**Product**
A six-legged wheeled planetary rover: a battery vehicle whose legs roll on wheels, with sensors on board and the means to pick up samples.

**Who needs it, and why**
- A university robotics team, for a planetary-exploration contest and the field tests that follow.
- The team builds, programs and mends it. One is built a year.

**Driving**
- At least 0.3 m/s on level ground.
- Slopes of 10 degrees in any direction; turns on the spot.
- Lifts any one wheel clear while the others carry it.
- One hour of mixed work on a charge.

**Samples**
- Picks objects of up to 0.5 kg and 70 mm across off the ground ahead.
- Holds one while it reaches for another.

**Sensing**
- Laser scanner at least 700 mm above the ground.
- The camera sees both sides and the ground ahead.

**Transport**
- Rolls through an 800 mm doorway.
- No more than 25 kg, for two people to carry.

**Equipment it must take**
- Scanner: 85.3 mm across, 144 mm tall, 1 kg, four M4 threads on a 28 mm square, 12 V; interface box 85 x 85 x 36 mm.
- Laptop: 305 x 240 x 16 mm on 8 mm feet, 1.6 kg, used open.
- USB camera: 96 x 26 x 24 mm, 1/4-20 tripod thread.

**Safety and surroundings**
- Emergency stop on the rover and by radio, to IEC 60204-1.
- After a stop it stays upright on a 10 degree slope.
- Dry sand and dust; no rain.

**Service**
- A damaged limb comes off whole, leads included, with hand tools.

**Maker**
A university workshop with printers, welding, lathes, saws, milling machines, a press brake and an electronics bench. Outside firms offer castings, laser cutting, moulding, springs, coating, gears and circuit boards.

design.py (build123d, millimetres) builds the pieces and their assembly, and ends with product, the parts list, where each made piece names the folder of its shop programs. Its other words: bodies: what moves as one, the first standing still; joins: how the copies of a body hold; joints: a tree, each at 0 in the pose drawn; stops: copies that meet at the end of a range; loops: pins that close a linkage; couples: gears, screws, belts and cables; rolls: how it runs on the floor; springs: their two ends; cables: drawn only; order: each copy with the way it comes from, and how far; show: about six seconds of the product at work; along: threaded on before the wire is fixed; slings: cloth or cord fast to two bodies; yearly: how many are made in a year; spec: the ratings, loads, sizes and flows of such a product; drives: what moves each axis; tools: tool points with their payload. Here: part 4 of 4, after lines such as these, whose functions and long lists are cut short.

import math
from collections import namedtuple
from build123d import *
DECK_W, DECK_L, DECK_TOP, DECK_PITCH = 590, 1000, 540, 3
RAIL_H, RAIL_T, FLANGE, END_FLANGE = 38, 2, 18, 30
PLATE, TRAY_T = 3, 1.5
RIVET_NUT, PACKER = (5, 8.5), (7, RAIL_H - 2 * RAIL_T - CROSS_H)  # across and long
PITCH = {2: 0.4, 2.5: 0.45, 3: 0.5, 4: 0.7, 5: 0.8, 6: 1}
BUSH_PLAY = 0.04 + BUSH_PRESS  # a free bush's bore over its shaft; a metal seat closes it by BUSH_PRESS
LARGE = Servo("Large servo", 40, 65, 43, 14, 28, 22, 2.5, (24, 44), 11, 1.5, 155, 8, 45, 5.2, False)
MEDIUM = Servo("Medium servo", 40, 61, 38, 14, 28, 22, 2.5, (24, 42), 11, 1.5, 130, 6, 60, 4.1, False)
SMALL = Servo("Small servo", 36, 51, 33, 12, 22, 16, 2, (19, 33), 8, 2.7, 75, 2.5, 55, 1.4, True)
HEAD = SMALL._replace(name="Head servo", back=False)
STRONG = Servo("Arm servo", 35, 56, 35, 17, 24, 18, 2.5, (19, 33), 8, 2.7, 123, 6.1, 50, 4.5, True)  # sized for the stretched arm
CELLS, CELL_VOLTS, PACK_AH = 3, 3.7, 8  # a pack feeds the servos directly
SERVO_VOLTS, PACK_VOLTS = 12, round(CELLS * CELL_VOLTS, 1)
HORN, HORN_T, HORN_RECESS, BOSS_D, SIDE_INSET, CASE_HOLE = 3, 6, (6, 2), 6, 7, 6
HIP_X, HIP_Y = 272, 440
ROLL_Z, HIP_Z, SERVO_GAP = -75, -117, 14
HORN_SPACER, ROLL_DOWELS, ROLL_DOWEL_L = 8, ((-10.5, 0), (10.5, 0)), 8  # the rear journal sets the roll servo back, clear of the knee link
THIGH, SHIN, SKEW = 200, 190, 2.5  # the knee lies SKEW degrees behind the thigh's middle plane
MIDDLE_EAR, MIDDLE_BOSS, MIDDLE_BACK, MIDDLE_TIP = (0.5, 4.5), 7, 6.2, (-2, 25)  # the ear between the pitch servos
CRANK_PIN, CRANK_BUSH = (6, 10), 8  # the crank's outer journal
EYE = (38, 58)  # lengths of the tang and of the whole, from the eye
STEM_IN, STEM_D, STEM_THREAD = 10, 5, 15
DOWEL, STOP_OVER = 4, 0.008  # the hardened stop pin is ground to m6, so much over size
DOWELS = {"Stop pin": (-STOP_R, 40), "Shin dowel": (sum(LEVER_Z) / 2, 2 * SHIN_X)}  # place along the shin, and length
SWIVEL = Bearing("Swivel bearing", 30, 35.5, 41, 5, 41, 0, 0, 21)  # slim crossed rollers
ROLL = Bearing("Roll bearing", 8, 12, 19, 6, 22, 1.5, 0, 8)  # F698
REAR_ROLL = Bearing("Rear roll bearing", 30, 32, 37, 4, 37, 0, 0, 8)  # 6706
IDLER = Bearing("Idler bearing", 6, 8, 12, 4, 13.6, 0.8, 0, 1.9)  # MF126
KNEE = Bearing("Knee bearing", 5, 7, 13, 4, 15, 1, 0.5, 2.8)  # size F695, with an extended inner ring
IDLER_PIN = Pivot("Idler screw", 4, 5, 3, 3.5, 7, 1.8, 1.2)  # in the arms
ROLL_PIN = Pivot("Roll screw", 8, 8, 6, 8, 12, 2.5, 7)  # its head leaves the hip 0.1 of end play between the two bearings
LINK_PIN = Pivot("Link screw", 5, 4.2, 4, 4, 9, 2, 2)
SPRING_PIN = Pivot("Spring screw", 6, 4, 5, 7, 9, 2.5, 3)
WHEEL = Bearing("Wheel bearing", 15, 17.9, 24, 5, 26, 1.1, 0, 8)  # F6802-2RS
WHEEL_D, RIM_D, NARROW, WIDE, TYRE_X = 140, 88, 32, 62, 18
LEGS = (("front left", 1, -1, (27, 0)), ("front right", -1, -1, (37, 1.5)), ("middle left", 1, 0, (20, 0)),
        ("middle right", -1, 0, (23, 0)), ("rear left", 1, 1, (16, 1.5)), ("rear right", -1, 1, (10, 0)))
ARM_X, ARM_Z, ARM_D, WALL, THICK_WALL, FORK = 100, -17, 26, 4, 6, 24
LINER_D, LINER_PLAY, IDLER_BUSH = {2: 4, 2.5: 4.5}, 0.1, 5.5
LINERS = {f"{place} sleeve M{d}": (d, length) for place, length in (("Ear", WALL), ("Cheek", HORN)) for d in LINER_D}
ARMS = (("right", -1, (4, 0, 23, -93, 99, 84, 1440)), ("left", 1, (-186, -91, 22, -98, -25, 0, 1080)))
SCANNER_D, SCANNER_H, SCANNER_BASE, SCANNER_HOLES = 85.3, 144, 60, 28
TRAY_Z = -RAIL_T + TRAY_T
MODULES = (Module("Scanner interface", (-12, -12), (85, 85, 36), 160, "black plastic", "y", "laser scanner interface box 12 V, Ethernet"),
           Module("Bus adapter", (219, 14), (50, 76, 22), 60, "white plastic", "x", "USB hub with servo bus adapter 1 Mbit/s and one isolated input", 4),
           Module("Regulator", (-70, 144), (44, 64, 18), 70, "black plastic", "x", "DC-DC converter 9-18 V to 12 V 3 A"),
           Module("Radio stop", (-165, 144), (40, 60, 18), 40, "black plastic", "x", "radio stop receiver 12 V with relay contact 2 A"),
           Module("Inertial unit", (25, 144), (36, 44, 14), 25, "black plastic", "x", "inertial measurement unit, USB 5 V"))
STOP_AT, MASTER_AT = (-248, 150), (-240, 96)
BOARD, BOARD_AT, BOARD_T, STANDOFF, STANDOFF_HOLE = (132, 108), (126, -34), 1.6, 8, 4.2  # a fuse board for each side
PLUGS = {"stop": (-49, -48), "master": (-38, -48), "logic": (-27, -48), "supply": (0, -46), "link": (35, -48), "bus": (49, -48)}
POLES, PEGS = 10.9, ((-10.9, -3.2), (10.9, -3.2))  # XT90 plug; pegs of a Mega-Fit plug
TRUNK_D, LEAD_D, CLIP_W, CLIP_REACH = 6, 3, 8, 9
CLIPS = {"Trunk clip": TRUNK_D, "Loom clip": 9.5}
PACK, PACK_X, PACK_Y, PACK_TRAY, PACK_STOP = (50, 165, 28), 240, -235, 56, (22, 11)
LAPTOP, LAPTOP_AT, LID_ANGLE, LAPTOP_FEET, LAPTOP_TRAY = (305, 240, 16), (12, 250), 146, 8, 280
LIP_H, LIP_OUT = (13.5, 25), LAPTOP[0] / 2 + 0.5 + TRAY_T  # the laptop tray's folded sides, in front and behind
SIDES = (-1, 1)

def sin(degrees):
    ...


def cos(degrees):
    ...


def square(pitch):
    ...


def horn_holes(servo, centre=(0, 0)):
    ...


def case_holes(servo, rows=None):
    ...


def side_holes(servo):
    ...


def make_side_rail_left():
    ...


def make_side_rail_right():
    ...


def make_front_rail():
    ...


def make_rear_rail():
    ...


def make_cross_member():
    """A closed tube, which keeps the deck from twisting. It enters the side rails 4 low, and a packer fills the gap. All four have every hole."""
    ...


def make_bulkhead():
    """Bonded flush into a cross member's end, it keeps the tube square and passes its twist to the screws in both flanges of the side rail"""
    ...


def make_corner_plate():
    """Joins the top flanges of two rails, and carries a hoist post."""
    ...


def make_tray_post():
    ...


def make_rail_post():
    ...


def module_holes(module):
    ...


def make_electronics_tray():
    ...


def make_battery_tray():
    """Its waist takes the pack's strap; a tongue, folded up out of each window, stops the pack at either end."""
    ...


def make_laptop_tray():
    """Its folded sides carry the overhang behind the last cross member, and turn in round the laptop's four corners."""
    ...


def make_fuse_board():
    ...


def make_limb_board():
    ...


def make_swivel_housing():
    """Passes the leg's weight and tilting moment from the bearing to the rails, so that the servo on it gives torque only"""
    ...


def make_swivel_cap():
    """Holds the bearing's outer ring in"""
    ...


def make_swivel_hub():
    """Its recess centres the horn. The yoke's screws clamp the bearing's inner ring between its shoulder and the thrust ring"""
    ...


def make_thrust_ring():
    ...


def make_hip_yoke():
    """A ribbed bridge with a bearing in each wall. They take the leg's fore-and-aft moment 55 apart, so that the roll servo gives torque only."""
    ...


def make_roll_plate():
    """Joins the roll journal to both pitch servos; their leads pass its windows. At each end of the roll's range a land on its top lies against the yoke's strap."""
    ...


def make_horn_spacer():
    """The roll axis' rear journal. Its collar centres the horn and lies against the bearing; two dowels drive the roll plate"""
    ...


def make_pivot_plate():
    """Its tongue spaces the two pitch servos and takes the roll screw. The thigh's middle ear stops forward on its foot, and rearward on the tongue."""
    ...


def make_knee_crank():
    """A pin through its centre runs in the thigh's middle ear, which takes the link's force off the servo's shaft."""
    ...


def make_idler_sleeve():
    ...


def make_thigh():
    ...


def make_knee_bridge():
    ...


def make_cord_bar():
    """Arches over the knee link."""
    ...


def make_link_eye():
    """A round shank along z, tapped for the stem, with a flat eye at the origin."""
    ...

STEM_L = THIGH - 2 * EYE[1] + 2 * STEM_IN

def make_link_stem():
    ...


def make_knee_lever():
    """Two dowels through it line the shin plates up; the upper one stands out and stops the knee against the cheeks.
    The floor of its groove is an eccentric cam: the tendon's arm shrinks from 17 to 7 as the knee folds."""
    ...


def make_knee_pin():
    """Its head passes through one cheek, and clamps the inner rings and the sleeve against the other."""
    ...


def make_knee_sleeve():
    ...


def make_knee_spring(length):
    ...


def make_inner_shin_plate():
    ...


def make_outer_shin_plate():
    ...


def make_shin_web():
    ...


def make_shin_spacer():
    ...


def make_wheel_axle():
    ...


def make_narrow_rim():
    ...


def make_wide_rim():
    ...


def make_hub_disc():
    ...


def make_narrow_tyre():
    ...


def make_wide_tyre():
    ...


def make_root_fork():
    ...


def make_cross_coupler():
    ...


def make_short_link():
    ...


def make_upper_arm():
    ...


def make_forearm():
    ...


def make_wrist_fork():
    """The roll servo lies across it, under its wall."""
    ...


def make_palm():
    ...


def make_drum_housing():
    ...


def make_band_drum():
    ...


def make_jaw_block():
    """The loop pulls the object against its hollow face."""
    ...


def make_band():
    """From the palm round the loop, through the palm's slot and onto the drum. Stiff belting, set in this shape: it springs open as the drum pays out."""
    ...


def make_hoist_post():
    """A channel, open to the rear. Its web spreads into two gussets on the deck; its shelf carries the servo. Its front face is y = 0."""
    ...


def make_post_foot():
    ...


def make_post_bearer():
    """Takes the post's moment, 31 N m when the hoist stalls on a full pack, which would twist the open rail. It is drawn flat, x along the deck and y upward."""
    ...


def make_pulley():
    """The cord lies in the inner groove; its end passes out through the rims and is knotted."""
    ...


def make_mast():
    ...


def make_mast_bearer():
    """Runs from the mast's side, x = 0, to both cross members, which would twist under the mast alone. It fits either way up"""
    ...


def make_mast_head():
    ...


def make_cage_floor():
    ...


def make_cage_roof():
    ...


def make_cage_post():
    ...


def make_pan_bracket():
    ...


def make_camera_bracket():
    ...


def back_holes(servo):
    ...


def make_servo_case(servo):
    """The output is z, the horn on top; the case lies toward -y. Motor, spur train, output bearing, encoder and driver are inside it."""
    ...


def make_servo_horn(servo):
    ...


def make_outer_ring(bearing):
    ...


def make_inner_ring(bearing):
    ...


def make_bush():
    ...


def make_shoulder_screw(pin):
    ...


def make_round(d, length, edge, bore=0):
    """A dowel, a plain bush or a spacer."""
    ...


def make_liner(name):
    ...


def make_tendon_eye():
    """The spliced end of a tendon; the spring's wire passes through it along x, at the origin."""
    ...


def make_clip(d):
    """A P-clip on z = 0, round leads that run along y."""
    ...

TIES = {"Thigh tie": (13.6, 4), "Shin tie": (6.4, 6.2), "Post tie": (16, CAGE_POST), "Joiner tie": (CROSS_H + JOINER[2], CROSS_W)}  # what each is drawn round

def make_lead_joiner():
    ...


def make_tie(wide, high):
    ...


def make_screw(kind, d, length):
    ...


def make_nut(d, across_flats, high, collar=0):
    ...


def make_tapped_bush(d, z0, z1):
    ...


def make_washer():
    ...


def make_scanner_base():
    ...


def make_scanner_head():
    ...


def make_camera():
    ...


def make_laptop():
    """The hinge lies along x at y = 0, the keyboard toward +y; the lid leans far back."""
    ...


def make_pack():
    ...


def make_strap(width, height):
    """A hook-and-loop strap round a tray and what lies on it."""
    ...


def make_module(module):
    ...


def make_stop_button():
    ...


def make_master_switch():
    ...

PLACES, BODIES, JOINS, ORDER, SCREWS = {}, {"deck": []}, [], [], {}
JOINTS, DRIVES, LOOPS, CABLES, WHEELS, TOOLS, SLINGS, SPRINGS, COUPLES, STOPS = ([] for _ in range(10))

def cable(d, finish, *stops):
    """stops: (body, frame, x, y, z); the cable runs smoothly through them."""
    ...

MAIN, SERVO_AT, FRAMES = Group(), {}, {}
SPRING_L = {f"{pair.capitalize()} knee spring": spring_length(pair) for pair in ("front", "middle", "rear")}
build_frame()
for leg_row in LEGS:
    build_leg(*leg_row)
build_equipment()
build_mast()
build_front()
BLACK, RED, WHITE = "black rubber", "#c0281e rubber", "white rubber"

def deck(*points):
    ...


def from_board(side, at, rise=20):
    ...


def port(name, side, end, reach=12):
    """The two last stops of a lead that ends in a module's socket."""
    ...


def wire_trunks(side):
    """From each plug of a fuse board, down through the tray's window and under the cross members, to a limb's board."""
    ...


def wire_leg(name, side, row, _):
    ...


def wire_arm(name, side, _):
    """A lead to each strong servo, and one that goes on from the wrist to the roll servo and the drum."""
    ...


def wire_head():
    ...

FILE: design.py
def wire_deck():
    end = PACK_Y + PACK[1] / 2
    for s in SIDES:
        wire_trunks(s)
        for dx, finish in ((-POLES / 2, BLACK), (POLES / 2, RED)):
            x, y = s * BOARD_AT[0] + dx, BOARD_AT[1] + PLUGS["supply"][1]
            cable(TRUNK_D, finish, *deck((s * PACK_X + dx, end - 3, 16), (s * PACK_X + dx, end + 12, 17), (s * 216 + dx, end + 38 + s * dx, 26), (x + s * 40, y - 22 + s * dx, 48), (x + s * 10, y - 6, 46)),
                  *from_board(s, (dx, PLUGS["supply"][1]))[::-1])
    cable(3, BLACK, *from_board(1, PLUGS["link"], 14), *deck((153, -88, 32), (132, -97, 22), (90, -97, 8), (0, -99, 6), (-56, -97, 20), (-82, -87, 32)), *from_board(-1, PLUGS["link"], 14)[::-1])
    cable(3, BLACK, *port("Bus adapter", -1, 1, 6)[::-1], *deck((180, 28, 18), (183, 4, 34), (183, -50, 38), (177, -74, 34)), *from_board(1, PLUGS["bus"], 14)[::-1])

    # The right board's switch, stop loop and logic outlet are used; the left board's stay empty.
    def lane(name, pole, k):
        return [*from_board(-1, (PLUGS[name][0] + 1.25 * pole, PLUGS[name][1]), 14), *deck((-184, -78 + 2 * k, 32 + k), (-200 - 2.5 * k, -60, 22), (-208 - 2.5 * k, -20, -4 if k < 3 else 8))]

    stop = lambda dx: deck((STOP_AT[0] + dx + 6, STOP_AT[1] - 10, -46), (STOP_AT[0] + dx, STOP_AT[1], -38), (STOP_AT[0] + dx, STOP_AT[1], TRAY_Z - 30))
    for k, pole in enumerate(SIDES):
        x, y = MASTER_AT[0], MASTER_AT[1] + 8 * pole
        cable(2, RED, *lane("master", pole, k), *deck((-222 - 3 * k, 50, -30), (x + 4, y - 12, -38), (x, y, -30), (x, y, -RAIL_T - 20)))
    cable(2, RED, *lane("stop", -1, 2), *deck((-218, 70, -30)), *stop(3))
    cable(2, RED, *stop(-3)[::-1], *deck((-226, 140, -40), (-210, 146, -12), (-206, 152, 3)), *port("Radio stop", -1, 1, 10))
    cable(2, BLACK, *lane("stop", 1, 3), *deck((-212, 70, 5), (-208, 118, 6)), *port("Radio stop", -1, -1, 10))
    cable(3, BLACK, *lane("logic", 0, 4), *deck((-206, 70, 9), (-170, 102, 6), (-124, 112, 6)), *port("Regulator", -1, -1))
    cable(2, BLACK, *port("Regulator", -1, 1)[::-1], *port("Radio stop", 1, 1))
    cable(3, BLACK, *port("Regulator", 1, -1)[::-1], *deck((-26, 116, 7), (-31, 80, 7)), *port("Scanner interface", 1, -1))
    ports = lambda y: deck(*[(LAPTOP_AT[0] + LAPTOP[0] / 2 + out, LAPTOP_AT[1] + y, TRAY_Z + LAPTOP_FEET + 8) for out in (16, -8)])
    cable(3, BLACK, *port("Bus adapter", 1, 1)[::-1], *deck((270, 48, 9), (268, 100, 6), (246, 190, 6), (204, 270, 12)), *ports(36.5))
    cable(3, BLACK, *port("Inertial unit", 1, 1)[::-1], *deck((130, 166, 5), (190, 214, 5), (206, 280, 20), (198, 304, 17)), *ports(58.5))
    cable(4, BLACK, *port("Scanner interface", 1, 1)[::-1], *deck((30, 92, 6), (120, 112, 5), (206, 170, 6), (218, 280, 24), (202, 326, 17)), *ports(80.5))


for leg_row in LEGS:
    wire_leg(*leg_row)
for arm_row in ARMS:
    wire_arm(*arm_row)
wire_head()
wire_deck()


def copies(name, piece):
    return [place * piece for place in PLACES[name]]


if __name__ == "__main__":
    assembly = Compound(children=[
        *copies("Cross member", make_cross_member()),  # Cross member
        *copies("Bulkhead", make_bulkhead()),  # Bulkhead
        *copies("Mast bearer", make_mast_bearer()),  # Mast bearer
        *copies("Side rail left", make_side_rail_left()),  # Side rail left
        *copies("Side rail right", make_side_rail_right()),  # Side rail right
        *copies("Corner plate", make_corner_plate()),  # Corner plate
        *copies("Front rail", make_front_rail()),  # Front rail
        *copies("Rear rail", make_rear_rail()),  # Rear rail
        *copies("Limb board", make_limb_board()),  # Limb board
        *copies("Swivel housing", make_swivel_housing()),  # Swivel housing
        *copies("Swivel cap", make_swivel_cap()),  # Swivel cap
        *copies("Swivel hub", make_swivel_hub()),  # Swivel hub
        *copies("Tray post", make_tray_post()),  # Tray post
        *copies("Rail post", make_rail_post()),  # Rail post
        *copies("Inner shin plate", make_inner_shin_plate()),  # Inner shin plate
        *copies("Wheel axle", make_wheel_axle()),  # Wheel axle
        *copies("Knee lever", make_knee_lever()),  # Knee lever
        *copies("Knee sleeve", make_knee_sleeve()),  # Knee sleeve
        *copies("Shin spacer", make_shin_spacer()),  # Shin spacer
        *copies("Shin web", make_shin_web()),  # Shin web
        *copies("Outer shin plate", make_outer_shin_plate()),  # Outer shin plate
        *copies("Narrow rim", make_narrow_rim()),  # Narrow rim
        *copies("Narrow tyre", make_narrow_tyre()),  # Narrow tyre
        *copies("Knee crank", make_knee_crank()),  # Knee crank
        *copies("Link stem", make_link_stem()),  # Link stem
        *copies("Link eye", make_link_eye()),  # Link eye
        *copies("Horn spacer", make_horn_spacer()),  # Horn spacer
        *copies("Roll plate", make_roll_plate()),  # Roll plate
        *copies("Pivot plate", make_pivot_plate()),  # Pivot plate
        *copies("Thigh", make_thigh()),  # Thigh
        *copies("Idler sleeve", make_idler_sleeve()),  # Idler sleeve
        *copies("Front knee spring", make_knee_spring(SPRING_L["Front knee spring"])),  # Front knee spring
        *copies("Middle knee spring", make_knee_spring(SPRING_L["Middle knee spring"])),  # Middle knee spring
        *copies("Rear knee spring", make_knee_spring(SPRING_L["Rear knee spring"])),  # Rear knee spring
        *copies("Knee pin", make_knee_pin()),  # Knee pin
        *copies("Knee bridge", make_knee_bridge()),  # Knee bridge
        *copies("Cord bar", make_cord_bar()),  # Cord bar
        *copies("Thrust ring", make_thrust_ring()),  # Thrust ring
        *copies("Hip yoke", make_hip_yoke()),  # Hip yoke
        *copies("Hub disc", make_hub_disc()),  # Hub disc
        *copies("Wide rim", make_wide_rim()),  # Wide rim
        *copies("Wide tyre", make_wide_tyre()),  # Wide tyre
        *copies("Mast", make_mast()),  # Mast
        *copies("Mast head", make_mast_head()),  # Mast head
        *copies("Cage floor", make_cage_floor()),  # Cage floor
        *copies("Scanner base", make_scanner_base()),  # Scanner base
        *copies("Scanner head", make_scanner_head()),  # Scanner head
        *copies("Cage post", make_cage_post()),  # Cage post
        *copies("Cage roof", make_cage_roof()),  # Cage roof
        *copies("Pan bracket", make_pan_bracket()),  # Pan bracket
        *copies("Camera bracket", make_camera_bracket()),  # Camera bracket
        *copies("Camera", make_camera()),  # Camera
        *copies("Electronics tray", make_electronics_tray()),  # Electronics tray
        *copies("Stop button", make_stop_button()),  # Stop button
        *copies("Master switch", make_master_switch()),  # Master switch
        *copies("Fuse board", make_fuse_board()),  # Fuse board
        *copies("Battery tray", make_battery_tray()),  # Battery tray
        *copies("Laptop tray", make_laptop_tray()),  # Laptop tray
        *copies("Laptop", make_laptop()),  # Laptop
        *copies("Cross coupler", make_cross_coupler()),  # Cross coupler
        *copies("Short link", make_short_link()),  # Short link
        *copies("Upper arm", make_upper_arm()),  # Upper arm
        *copies("Forearm", make_forearm()),  # Forearm
        *copies("Wrist fork", make_wrist_fork()),  # Wrist fork
        *copies("Palm", make_palm()),  # Palm
        *copies("Band drum", make_band_drum()),  # Band drum
        *copies("Drum housing", make_drum_housing()),  # Drum housing
        *copies("Jaw block", make_jaw_block()),  # Jaw block
        *copies("Band", make_band()),  # Band
        *copies("Root fork", make_root_fork()),  # Root fork
        *copies("Hoist post", make_hoist_post()),  # Hoist post
        *copies("Post foot", make_post_foot()),  # Post foot
        *copies("Post bearer", make_post_bearer()),  # Post bearer
        *copies("Pulley", make_pulley()),  # Pulley
        *copies("Lock nut M3", make_nut(3, 5.5, 2.4, 1.5)),  # Lock nut M3
        *copies("Rivet nut M3", make_tapped_bush(RIVET_NUT[0], -RIVET_NUT[1], 0)),  # Rivet nut M3
        *copies("Packer", make_round(*PACKER, 0.2, 3.2)),  # Packer
        *copies("Trunk clip", make_clip(CLIPS["Trunk clip"])),  # Trunk clip
        *copies("Loom clip", make_clip(CLIPS["Loom clip"])),  # Loom clip
        *copies("Lead joiner", make_lead_joiner()),  # Lead joiner
        *copies("Joiner tie", make_tie(*TIES["Joiner tie"])),  # Joiner tie
        *copies("Swivel bearing outer ring", make_outer_ring(SWIVEL)),  # Swivel bearing outer ring
        *copies("Swivel bearing inner ring", make_inner_ring(SWIVEL)),  # Swivel bearing inner ring
        *copies("Roll bearing outer ring", make_outer_ring(ROLL)),  # Roll bearing outer ring
        *copies("Roll bearing inner ring", make_inner_ring(ROLL)),  # Roll bearing inner ring
        *copies("Rear roll bearing outer ring", make_outer_ring(REAR_ROLL)),  # Rear roll bearing outer ring
        *copies("Rear roll bearing inner ring", make_inner_ring(REAR_ROLL)),  # Rear roll bearing inner ring
        *copies("Roll dowel", make_round(DOWEL, ROLL_DOWEL_L, DOWEL / 10)),  # Roll dowel
        *copies("Stop pin", make_round(DOWEL + STOP_OVER, DOWELS["Stop pin"][1], DOWEL / 10)),  # Stop pin
        *copies("Shin dowel", make_round(DOWEL, DOWELS["Shin dowel"][1], DOWEL / 10)),  # Shin dowel
        *copies("Crank pin", make_round(*CRANK_PIN, CRANK_PIN[0] / 10)),  # Crank pin
        *copies("Crank bush", make_round(CRANK_BUSH, MIDDLE_EAR[1] - MIDDLE_EAR[0], 0.3, CRANK_PIN[0] + BUSH_PLAY)),  # Crank bush
        *copies("Spring screw", make_shoulder_screw(SPRING_PIN)),  # Spring screw
        *copies("Tendon eye", make_tendon_eye()),  # Tendon eye
        *copies("Knee bearing outer ring", make_outer_ring(KNEE)),  # Knee bearing outer ring
        *copies("Knee bearing inner ring", make_inner_ring(KNEE)),  # Knee bearing inner ring
        *copies("Medium servo", make_servo_case(MEDIUM)),  # Medium servo
        *copies("Medium servo horn", make_servo_horn(MEDIUM)),  # Medium servo horn
        *copies("Wheel bearing outer ring", make_outer_ring(WHEEL)),  # Wheel bearing outer ring
        *copies("Wheel bearing inner ring", make_inner_ring(WHEEL)),  # Wheel bearing inner ring
        *copies("Shin tie", make_tie(*TIES["Shin tie"])),  # Shin tie
        *copies("Large servo", make_servo_case(LARGE)),  # Large servo
        *copies("Large servo horn", make_servo_horn(LARGE)),  # Large servo horn
        *copies("Link bush", make_bush()),  # Link bush
        *copies("Thin nut M5", make_nut(5, 8, 2.5)),  # Thin nut M5
        *copies("Link screw", make_shoulder_screw(LINK_PIN)),  # Link screw
        *copies("Idler bearing outer ring", make_outer_ring(IDLER)),  # Idler bearing outer ring
        *copies("Idler bearing inner ring", make_inner_ring(IDLER)),  # Idler bearing inner ring
        *copies("Idler screw", make_shoulder_screw(IDLER_PIN)),  # Idler screw
        *copies("Lock nut M5", make_nut(5, 8, 4.7, 1.5)),  # Lock nut M5
        *copies("Thigh tie", make_tie(*TIES["Thigh tie"])),  # Thigh tie
        *copies("Roll screw", make_shoulder_screw(ROLL_PIN)),  # Roll screw
        *copies("Washer M4", make_washer()),  # Washer M4
        *copies("Insert M3", make_tapped_bush(4, -4, 0)),  # Insert M3
        *copies("Post tie", make_tie(*TIES["Post tie"])),  # Post tie
        *copies("Small servo", make_servo_case(SMALL)),  # Small servo
        *copies("Small servo horn", make_servo_horn(SMALL)),  # Small servo horn
        *copies("Head servo", make_servo_case(HEAD)),  # Head servo
        *copies("Head servo horn", make_servo_horn(HEAD)),  # Head servo horn
        *copies("Tripod screw", make_screw("Button", 6.35, 6.35)),  # Tripod screw
        *copies("Standoff M3", make_tapped_bush(STANDOFF_HOLE, 0, STANDOFF)),  # Standoff M3
        *copies("Scanner interface", make_module(MODULES[0])),  # Scanner interface
        *copies("Bus adapter", make_module(MODULES[1])),  # Bus adapter
        *copies("Regulator", make_module(MODULES[2])),  # Regulator
        *copies("Radio stop", make_module(MODULES[3])),  # Radio stop
        *copies("Inertial unit", make_module(MODULES[4])),  # Inertial unit
        *copies("Stop button nut", make_nut(16, 19, 4)),  # Stop button nut
        *copies("Master switch nut", make_nut(12, 15, 2.5)),  # Master switch nut
        *copies("Battery pack", make_pack()),  # Battery pack
        *copies("Pack strap", make_strap(PACK[0], PACK[2])),  # Pack strap
        *copies("Laptop strap", make_strap(2 * LIP_OUT, LAPTOP_FEET + LAPTOP[2])),  # Laptop strap
        *copies("Arm servo", make_servo_case(STRONG)),  # Arm servo
        *copies("Arm servo horn", make_servo_horn(STRONG)),  # Arm servo horn
        *copies("Ear sleeve M2", make_liner("Ear sleeve M2")),  # Ear sleeve M2
        *copies("Ear sleeve M2.5", make_liner("Ear sleeve M2.5")),  # Ear sleeve M2.5
        *copies("Cheek sleeve M2", make_liner("Cheek sleeve M2")),  # Cheek sleeve M2
        *copies("Cheek sleeve M2.5", make_liner("Cheek sleeve M2.5")),  # Cheek sleeve M2.5
        *copies("Idler bush", make_round(IDLER_BUSH, WALL, 0.3, IDLER_PIN.d + 0.04)),  # Idler bush
        *copies("Button screw M2.5x8", make_screw("Button", 2.5, 8)),  # Button screw M2.5x8
        *copies("Button screw M2.5x12", make_screw("Button", 2.5, 12)),  # Button screw M2.5x12
        *copies("Button screw M3x10", make_screw("Button", 3, 10)),  # Button screw M3x10
        *copies("Button screw M3x12", make_screw("Button", 3, 12)),  # Button screw M3x12
        *copies("Button screw M3x6", make_screw("Button", 3, 6)),  # Button screw M3x6
        *copies("Button screw M3x8", make_screw("Button", 3, 8)),  # Button screw M3x8

        *copies("Cap screw M2.5x8", make_screw("Cap", 2.5, 8)),  # Cap screw M2.5x8
        *copies("Cap screw M2x16", make_screw("Cap", 2, 16)),  # Cap screw M2x16
        *copies("Cap screw M2x6", make_screw("Cap", 2, 6)),  # Cap screw M2x6
        *copies("Cap screw M2x8", make_screw("Cap", 2, 8)),  # Cap screw M2x8
        *copies("Cap screw M3x8", make_screw("Cap", 3, 8)),  # Cap screw M3x8
        *copies("Cap screw M3x40", make_screw("Cap", 3, 40)),  # Cap screw M3x40
        *copies("Cap screw M3x45", make_screw("Cap", 3, 45)),  # Cap screw M3x45
        *copies("Cap screw M4x10", make_screw("Cap", 4, 10)),  # Cap screw M4x10
        *copies("Cap screw M4x14", make_screw("Cap", 4, 14)),  # Cap screw M4x14
        *copies("Cap screw M4x25", make_screw("Cap", 4, 25)),  # Cap screw M4x25
        *copies("Sunk screw M2.5x8", make_screw("Sunk", 2.5, 8)),  # Sunk screw M2.5x8
        *copies("Sunk screw M2.5x10", make_screw("Sunk", 2.5, 10)),  # Sunk screw M2.5x10
        *copies("Sunk screw M2.5x12", make_screw("Sunk", 2.5, 12)),  # Sunk screw M2.5x12
        *copies("Sunk screw M3x14", make_screw("Sunk", 3, 14)),  # Sunk screw M3x14
        *copies("Tapping screw ST2.2x6.5", make_screw("Tapping", 2.2, 6.5)),  # Tapping screw ST2.2x6.5
        *copies("Tapping screw ST2.9x13", make_screw("Tapping", 2.9, 13)),  # Tapping screw ST2.9x13
        *copies("Tapping screw ST2.9x9.5", make_screw("Tapping", 2.9, 9.5)),  # Tapping screw ST2.9x9.5
    ])


def made(material, finish, *names, **more):
    return {name: {"folder": name.lower().replace(" ", "_"), "material": material, "finish": finish, **more} for name in names}


def thread(d, start, end, male=False, pitch=None):
    return {"male": male, "d": d, "pitch": pitch or PITCH[d], "from": list(start), "to": list(end)}


def servo_pieces(servo):
    bought = f"bus servo {servo.wide}x{servo.long}x{servo.thick + HORN} {SERVO_VOLTS} V {servo.stall} Nm {servo.amps} A stall, metal gears, 12-bit encoder"
    w, h = servo.wide / 2, servo.thick / 2
    case = [thread(3, (0, 0, -h - servo.boss), (0, 0, 5 - h))]
    for s in SIDES:
        case += [thread(servo.thread, (x, y, s * h), (x, y, s * (h - CASE_HOLE))) for x, y in (case_holes(servo) if s > 0 else back_holes(servo))]
        case += [thread(servo.thread, (s * w, y, z), (s * (w - CASE_HOLE), y, z)) for y, z in side_holes(servo)]
    horn = [thread(servo.thread, (x, y, h + HORN), (x, y, h + HORN - HORN_T)) for x, y in horn_holes(servo)]
    return {servo.name: {"bought": bought, "finish": "black plastic", "grams": servo.grams - 6, "threads": case},
            servo.name + " horn": {"bought": bought, "finish": "aluminium", "material": "aluminium 6061-T6", "grams": 6, "threads": horn}}


def bearing_pieces(bearing, bought=None):
    bought = bought or f"flanged ball bearing {bearing.bore}x{bearing.outer}x{bearing.wide}, " + (f"shielded, inner ring {bearing.wide + 2 * bearing.proud:g} wide" if bearing.proud else "sealed")
    return {f"{bearing.name} {part} ring": {"bought": bought, "finish": "steel", "material": "bearing steel 100Cr6", "grams": bearing.grams * share}
            for part, share in (("outer", 0.7), ("inner", 0.3))}


def screw_name(kind, d, length):
    return {"Cap": "ISO4762 M", "Button": "ISO7380 M", "Sunk": "ISO10642 M", "Tapping": "TAPPING "}[kind] + f"{d}x{length}"


def lifted(leg):
    """Joint values that raise a leg up and outward."""
    return {f"{name} {joint}": angle for name, side, row, _ in LEGS if name == leg
            for joint, angle in (("hip", 22), ("knee pivot", 34), ("roll", 12 * side * (1 if row > 0 else -1)), ("swivel", 0 if row else 20 * side))}


def planted(*legs, ahead=0, angle=0):
    """Joint values that set the wheels of these legs or pairs on the floor, so far ahead of their swivels, and turn them by angle."""
    move = {}
    for name, side, row, (hip, spread) in LEGS:
        if name.startswith(legs):
            out, bend = FRAMES[name][3], FRAMES[name][-1]
            y = row * (HIP_Y + (TYRE_X + NARROW / 2) * sin(angle)) - ahead
            depth = (DECK_TOP + y * sin(DECK_PITCH) - WHEEL_D / 2 - NARROW / 6 * sin(DECK_PITCH) * sin(angle)) / cos(DECK_PITCH) + HIP_Z
            reach, lean = math.hypot(depth, ahead), math.degrees(math.atan2(ahead, depth))
            thigh = math.degrees(math.acos((THIGH ** 2 + reach ** 2 - SHIN ** 2) / (2 * THIGH * reach)))
            shin = math.degrees(math.asin(THIGH * sin(thigh) / SHIN))
            move.update({name + " hip": round(thigh + lean - hip, 1), name + " knee pivot": round(thigh + shin - bend, 1),
                         name + " roll": out * spread, name + " swivel": round(angle * side * row, 1)})
    return move


STEP_AHEAD = 28  # with its wheel so far ahead, a front or middle leg loads hip and knee alike
SCANNER = "32-beam spinning laser scanner 85 x 144, 12 V 12 W, with its motor"
PIECES = {
    **made("aluminium 5052-H32", "aluminium", "Side rail left", "Side rail right", "Front rail", "Rear rail", "Electronics tray", "Battery tray",
           "Laptop tray", "Hoist post", "Mast bearer", "Pan bracket", "Camera bracket", "Palm", "Hub disc"),
    **made("aluminium 6061-T6", "aluminium", "Corner plate", "Hip yoke", "Horn spacer", "Roll plate", "Pivot plate", "Thigh", "Knee bridge", "Cord bar", "Swivel cap", "Thrust ring", "Tray post",
           "Link eye", "Inner shin plate", "Outer shin plate", "Shin web", "Shin spacer", "Wheel axle", "Pulley", "Band drum",
           "Cage floor", "Cage roof", "Cage post", "Post foot", "Post bearer", "Bulkhead", "Rail post"),
    **made("aluminium 6061-T6", "black anodised aluminium", "Swivel housing"),
    **made("aluminium 7075-T6", "aluminium", "Knee crank", "Knee lever", "Swivel hub"),
    **made("aluminium 6063-T6", "aluminium", "Mast", "Cross member"),
    **made("stainless steel 303", "stainless steel", "Knee pin", "Knee sleeve", "Idler sleeve"),
    **made("stainless steel 304", "stainless steel", "Link stem"),
    **made("spring steel", "steel", *SPRING_L),
    **made("PETG", "black plastic", "Narrow rim", "Wide rim"),
    **made("PETG", "white plastic", "Root fork", "Cross coupler", "Short link", "Upper arm", "Forearm", "Wrist fork", "Drum housing"),
    **made("PETG", "#6b4423 plastic", "Jaw block"),
    **made("PETG", "#8c8880 plastic", "Mast head"),
    **made("fabric", "black fabric", "Band"),
    **made("FR4", "black plastic", "Fuse board", "Limb board"),
    **servo_pieces(LARGE), **servo_pieces(MEDIUM), **servo_pieces(SMALL), **servo_pieces(HEAD), **servo_pieces(STRONG),
    **bearing_pieces(ROLL), **bearing_pieces(IDLER), **bearing_pieces(KNEE), **bearing_pieces(WHEEL),
    **bearing_pieces(SWIVEL, f"slim crossed roller bearing {SWIVEL.bore}x{SWIVEL.outer}x{SWIVEL.wide}, static moment 50 N m"),
    **bearing_pieces(REAR_ROLL, f"thin ball bearing {REAR_ROLL.bore}x{REAR_ROLL.outer}x{REAR_ROLL.wide}, sealed, static load 950 N"),
    "Roll dowel": {"bought": f"ISO2338 {DOWEL}x{ROLL_DOWEL_L}"},
    "Shin dowel": {"bought": f"ISO2338 {DOWEL}x{DOWELS['Shin dowel'][1]}"},
    "Stop pin": {"bought": f"hardened dowel pin ISO 8734 {DOWEL} m6 x {DOWELS['Stop pin'][1]}", "finish": "steel", "material": "bearing steel 100Cr6", "grams": 3.9},
    "Crank pin": {"bought": "ISO2338 {}x{}".format(*CRANK_PIN)},
    **{name: {"bought": screw_name(*size)} for name, size in SCREWS.items()},
    **{m.name: {"bought": m.bought, "finish": m.finish, "grams": m.grams, "threads": [thread(3, (x, y, 0), (x, y, 7)) for x, y in module_holes(m)]} for m in MODULES},
    "Lock nut M3": {"bought": "ISO10511 M3"},
    "Thin nut M5": {"bought": "ISO4035 M5"},
    "Lock nut M5": {"bought": "ISO7040 M5"},
    "Washer M4": {"bought": "ISO7089 M4"},
    "Insert M3": {"bought": "INSERT M3x4"},
    "Standoff M3": {"bought": f"STANDOFF M3x{STANDOFF}"},
    "Link bush": {"bought": "flanged dry-running polymer bush 5x6x4, 80 MPa", "finish": "dark grey plastic", "material": "PA6-GF30", "grams": 0.1},
    **{pin.name: {"bought": f"low-head shoulder screw {pin.d}x{round(pin.long)} M{pin.thread}, hardened", "finish": "blackened steel", "material": "alloy steel 42CrMo4", "grams": pin.grams,
                  "threads": [thread(pin.thread, (0, 0, -pin.long), (0, 0, -pin.long - pin.reach), True)]} for pin in (IDLER_PIN, ROLL_PIN, LINK_PIN, SPRING_PIN)},
    "Crank bush": {"bought": "dry-running polymer bush 6x8x4, 80 MPa", "finish": "dark grey plastic", "material": "PA6-GF30", "grams": 0.1},
    "Idler bush": {"bought": f"dry-running polymer bush {IDLER_PIN.d}x{IDLER_BUSH}x{WALL}, 80 MPa", "finish": "dark grey plastic", "material": "PA6-GF30", "grams": 0.1},
    **{name: {"bought": f"spacer {LINER_D[d]}x{d + LINER_PLAY}x{length}, stainless", "finish": "stainless steel", "material": "stainless steel 303", "grams": round(0.075 * length, 1)}
       for name, (d, length) in LINERS.items()},
    "Tendon eye": {"bought": "braided polyethylene cord 2.5, 5 kN, with a spliced eye", "finish": "#e6dcc0 fabric", "material": "fabric", "grams": 1},
    "Rivet nut M3": {"bought": "flush blind rivet nut M3, aluminium, 5 hole, grip 0.5 to 1.5", "finish": "aluminium", "material": "aluminium 5052-H32", "grams": 0.3,
                     "threads": [thread(3, (0, 0, 0), (0, 0, -RIVET_NUT[1]))]},
    "Packer": {"bought": "spacer 7x3.2x4, aluminium", "finish": "aluminium", "material": "aluminium 6061-T6", "grams": 0.3},
    **{name: {"bought": f"P-clip {d}, for M3", "finish": "black plastic", "material": "PA6", "grams": 0.5} for name, d in CLIPS.items()},
    "Lead joiner": {"bought": "Micro-Fit 3.0 plug and socket, three poles, 8.5 A", "finish": "black plastic", "material": "PA6", "grams": 2},
    **{name: {"bought": "cable tie 2.5 x 100", "finish": "black plastic", "material": "PA6", "grams": 0.2} for name in ("Thigh tie", "Shin tie", "Post tie")},
    "Joiner tie": {"bought": "cable tie 2.5 x 160", "finish": "black plastic", "material": "PA6", "grams": 0.3},
    "Tripod screw": {"bought": "button head screw 1/4-20 UNC x 1/4", "finish": "stainless steel", "material": "stainless steel 304", "grams": 3,
                     "threads": [thread(6.35, (0, 0, 0), (0, 0, -6.35), True, 1.27)]},
    "Narrow tyre": {"bought": "ribbed model tyre 140 x 32 with foam insert", "finish": "black rubber", "material": "rubber NR", "grams": 95},
    "Wide tyre": {"bought": "knobbed model tyre 140 x 62 with foam insert", "finish": "black rubber", "material": "rubber NR", "grams": 160},
    "Scanner base": {"bought": SCANNER, "finish": "aluminium", "grams": 450, "threads": [thread(4, (x, y, 0), (x, y, 9)) for x, y in square(SCANNER_HOLES)]},
    "Scanner head": {"bought": SCANNER, "finish": "aluminium", "grams": 550},
    "Camera": {"bought": "USB camera 1080p 5 V 2 W with tripod thread", "finish": "#22262a plastic", "grams": 90, "threads": [thread(6.35, (0, 0, 0), (0, 0, 6), False, 1.27)]},
    "Laptop": {"bought": "13-inch laptop with its own battery", "finish": "#2e2b29 plastic", "grams": 1600},
    "Battery pack": {"bought": f"lithium polymer pack {CELLS}S {PACK_VOLTS} V {PACK_AH} Ah 150 A, XT90 plug, with protection board and thermistor", "finish": "black plastic", "grams": 500},
    "Pack strap": {"bought": "hook-and-loop strap 20 x 200", "finish": "black fabric", "material": "fabric", "grams": 3},
    "Laptop strap": {"bought": "hook-and-loop strap 20 x 750", "finish": "black fabric", "material": "fabric", "grams": 10},
    "Stop button": {"bought": "latching emergency stop button 16 mm, 1 NC, 3 A", "finish": "#c81e1e plastic", "grams": 20, "threads": [thread(16, (0, 0, 0), (0, 0, -12), True, 1)]},
    "Stop button nut": {"bought": "panel nut M16x1", "finish": "black plastic", "grams": 1, "threads": [thread(16, (0, 0, 0), (0, 0, 4), False, 1)]},
    "Master switch": {"bought": "toggle switch 24 V 10 A", "finish": "black plastic", "grams": 20, "threads": [thread(12, (0, 0, -TRAY_T), (0, 0, 8), True, 0.75)]},
    "Master switch nut": {"bought": "panel nut M12x0.75", "finish": "steel", "grams": 2, "threads": [thread(12, (0, 0, 0), (0, 0, 2.5), False, 0.75)]},
}
PIECES["Link stem"]["threads"] = [thread(STEM_D, (0, 0, 0), (0, 0, STEM_THREAD), True), thread(STEM_D, (0, 0, STEM_L), (0, 0, STEM_L - STEM_THREAD), True)]
PIECES["Link eye"]["threads"] = [thread(STEM_D, (0, 0, EYE[1]), (0, 0, EYE[1] - STEM_IN - 2))]

product = {
    "name": "Six-legged wheeled planetary rover",
    "yearly": 1,
    "pieces": PIECES,
    "bodies": BODIES,
    # Every screw that has no lock nut and goes into metal is set with medium thread locker.
    "joins": JOINS,
    "joints": JOINTS,
    "loops": LOOPS,
    "couples": COUPLES,
    "springs": SPRINGS,
    "stops": STOPS,
    "drives": DRIVES,
    # Hip, knee and roll last at 3.0 N m and peak at 7.4. Net of the springs, a hip or knee servo holds 2.4 N m at most in the low stance drawn, and 3.0 in a lifted leg.
    # To step, the rover rises until its knees are bent 25 degrees: the standing legs then hold 0.9 N m with two legs lifted and 2.3 on three legs.
    # In the low stance it sets the wheels under the hips, lifts one leg at a time and shares the load among the rest: 3.0 N m at most, or 3.4 for the second that a front leg is up.
    # Across a slope the roll servos keep the legs plumb, each tread under its axis. Held square to the deck they bear 2.3 N m across 10 degrees, and their lasting torque across 13.
    # At full stretch an arm and its payload ask 5.2 N m of the root, which gives 5.6 for a short time.
    "tools": TOOLS,
    "slings": SLINGS,
    "rolls": {"along": [0, -1, 0], "wheels": WHEELS},
    # Rails: LEFT and RIGHT, each 11.1 V (12.6 full) from a pack of its own (8 Ah, 89 Wh, 150 A), by leads of 8 mm2 and an XT90 to that side's fuse board. They share only ground.
    #   LIMB, four on each side: a 30 A fuse, a 40 A stop relay, a Mega-Fit plug (two pins of 23 A a pole) and a trunk of 4 x 1.5 mm2 and the bus to a limb board.
    #   On a full pack a servo stalls at 5.5 A (roll, hip, knee), 4.3 (swivel, wheel), 4.7 (an arm's first four) or 1.5 (the others): 25 A a leg, 25 and 28 A the arms with hoists and head.
    #   From the limb board each has a 7 A fuse, Micro-Fit plugs (8.5 A) and a lead of 3 x 0.5 mm2 ETFE. Only small servos are chained, three at most:
    #   wrist, drum and roll; the left hoist, pan and tilt. Each servo holds its own driver and encoder and takes its commands on the lead's third core.
    #   LOGIC, RIGHT through a 3 A fuse and the master switch: the regulator (steps up or down to 12 V, 3 A) for scanner and radio.
    #   RUN, LOGIC by way of the stop button and the radio stop (35 mA): each board's pilot relay (9 V coil), and the bus adapter's isolated input. The link between the boards carries RUN, bus and ground.
    #   COIL, on each board from its own pack through the 3 A fuse and the pilot relay: its four stop relays (12 V coils, 0.3 A).
    #   USB, 5 V from the laptop's own battery: hub and bus adapter, inertial unit, camera.
    # Power when rolling: 28 W to hold the stance, 45 for the servos' boards, 40 for wheels and arms, 25 for scanner, radio and coils.
    # There are no holding brakes or fans, so a stop is of category 1 (IEC 60204-1). When RUN fails, or either pack falls to 10.5 V, the controller halts the wheels, raises the arms
    # and in 2 s crouches, legs spread, onto the stops of roll, hip and knee. Whatever it does, the pilot relays drop after 3 to 9 s: each limb is cut off and laid on a braking resistor.
    # So parked, the rover stays upright without power on 15 degrees in any direction, but creeps down a slope along its length at up to 50 mm a second.
    "cables": CABLES,
    "order": ORDER + MAIN.steps,
    "show": [{"move": {"roll": 350, **planted("front", "middle", ahead=STEP_AHEAD), **planted("rear"), "camera pan": 80, "camera tilt": 20, "left arm swing": 91, "left hoist": -340,
                       "scanner": 540}, "seconds": 1.2},
             {"move": {**lifted("front left"), "left arm root": 40, "camera pan": 0, "scanner": 810}, "seconds": 0.6},
             {"move": {**planted("front left", ahead=STEP_AHEAD), "left arm root": 86, "camera pan": -75, "scanner": 1080}, "seconds": 0.6},
             {"move": {**lifted("middle right"), "left arm shoulder": 10, "left arm elbow": 70, "left hoist": -170, "right arm grip": 155, "scanner": 1350}, "seconds": 0.6},
             {"move": {**planted("middle right", ahead=STEP_AHEAD), "left arm wrist": 85, "left arm roll": 45, "left hoist": 0, "right arm grip": 310, "camera pan": 0,
                       "scanner": 1620}, "seconds": 0.6},
             {"move": {**lifted("rear left"), "right arm grip": 465, "left arm grip": 155, "scanner": 1890}, "seconds": 0.6},
             {"move": {**planted("rear left"), "right arm grip": 620, "left arm grip": 310, "scanner": 2160}, "seconds": 0.6},
             {"move": {**planted("front"), "right arm root": -70, "right arm swing": 12, "right arm shoulder": -25, "right arm elbow": 40, "right arm wrist": -45, "right arm roll": -60,
                       "right hoist": -250, "camera tilt": 0, "scanner": 2700}, "seconds": 1.2},
             {"move": {**planted("front", "rear", angle=math.degrees(math.atan2(HIP_Y, HIP_X))), "scanner": 3060}, "seconds": 0.8}],
    "spec": {"grams": 17500, "volts": PACK_VOLTS, "watts": 140, "run_hours": 1},
}
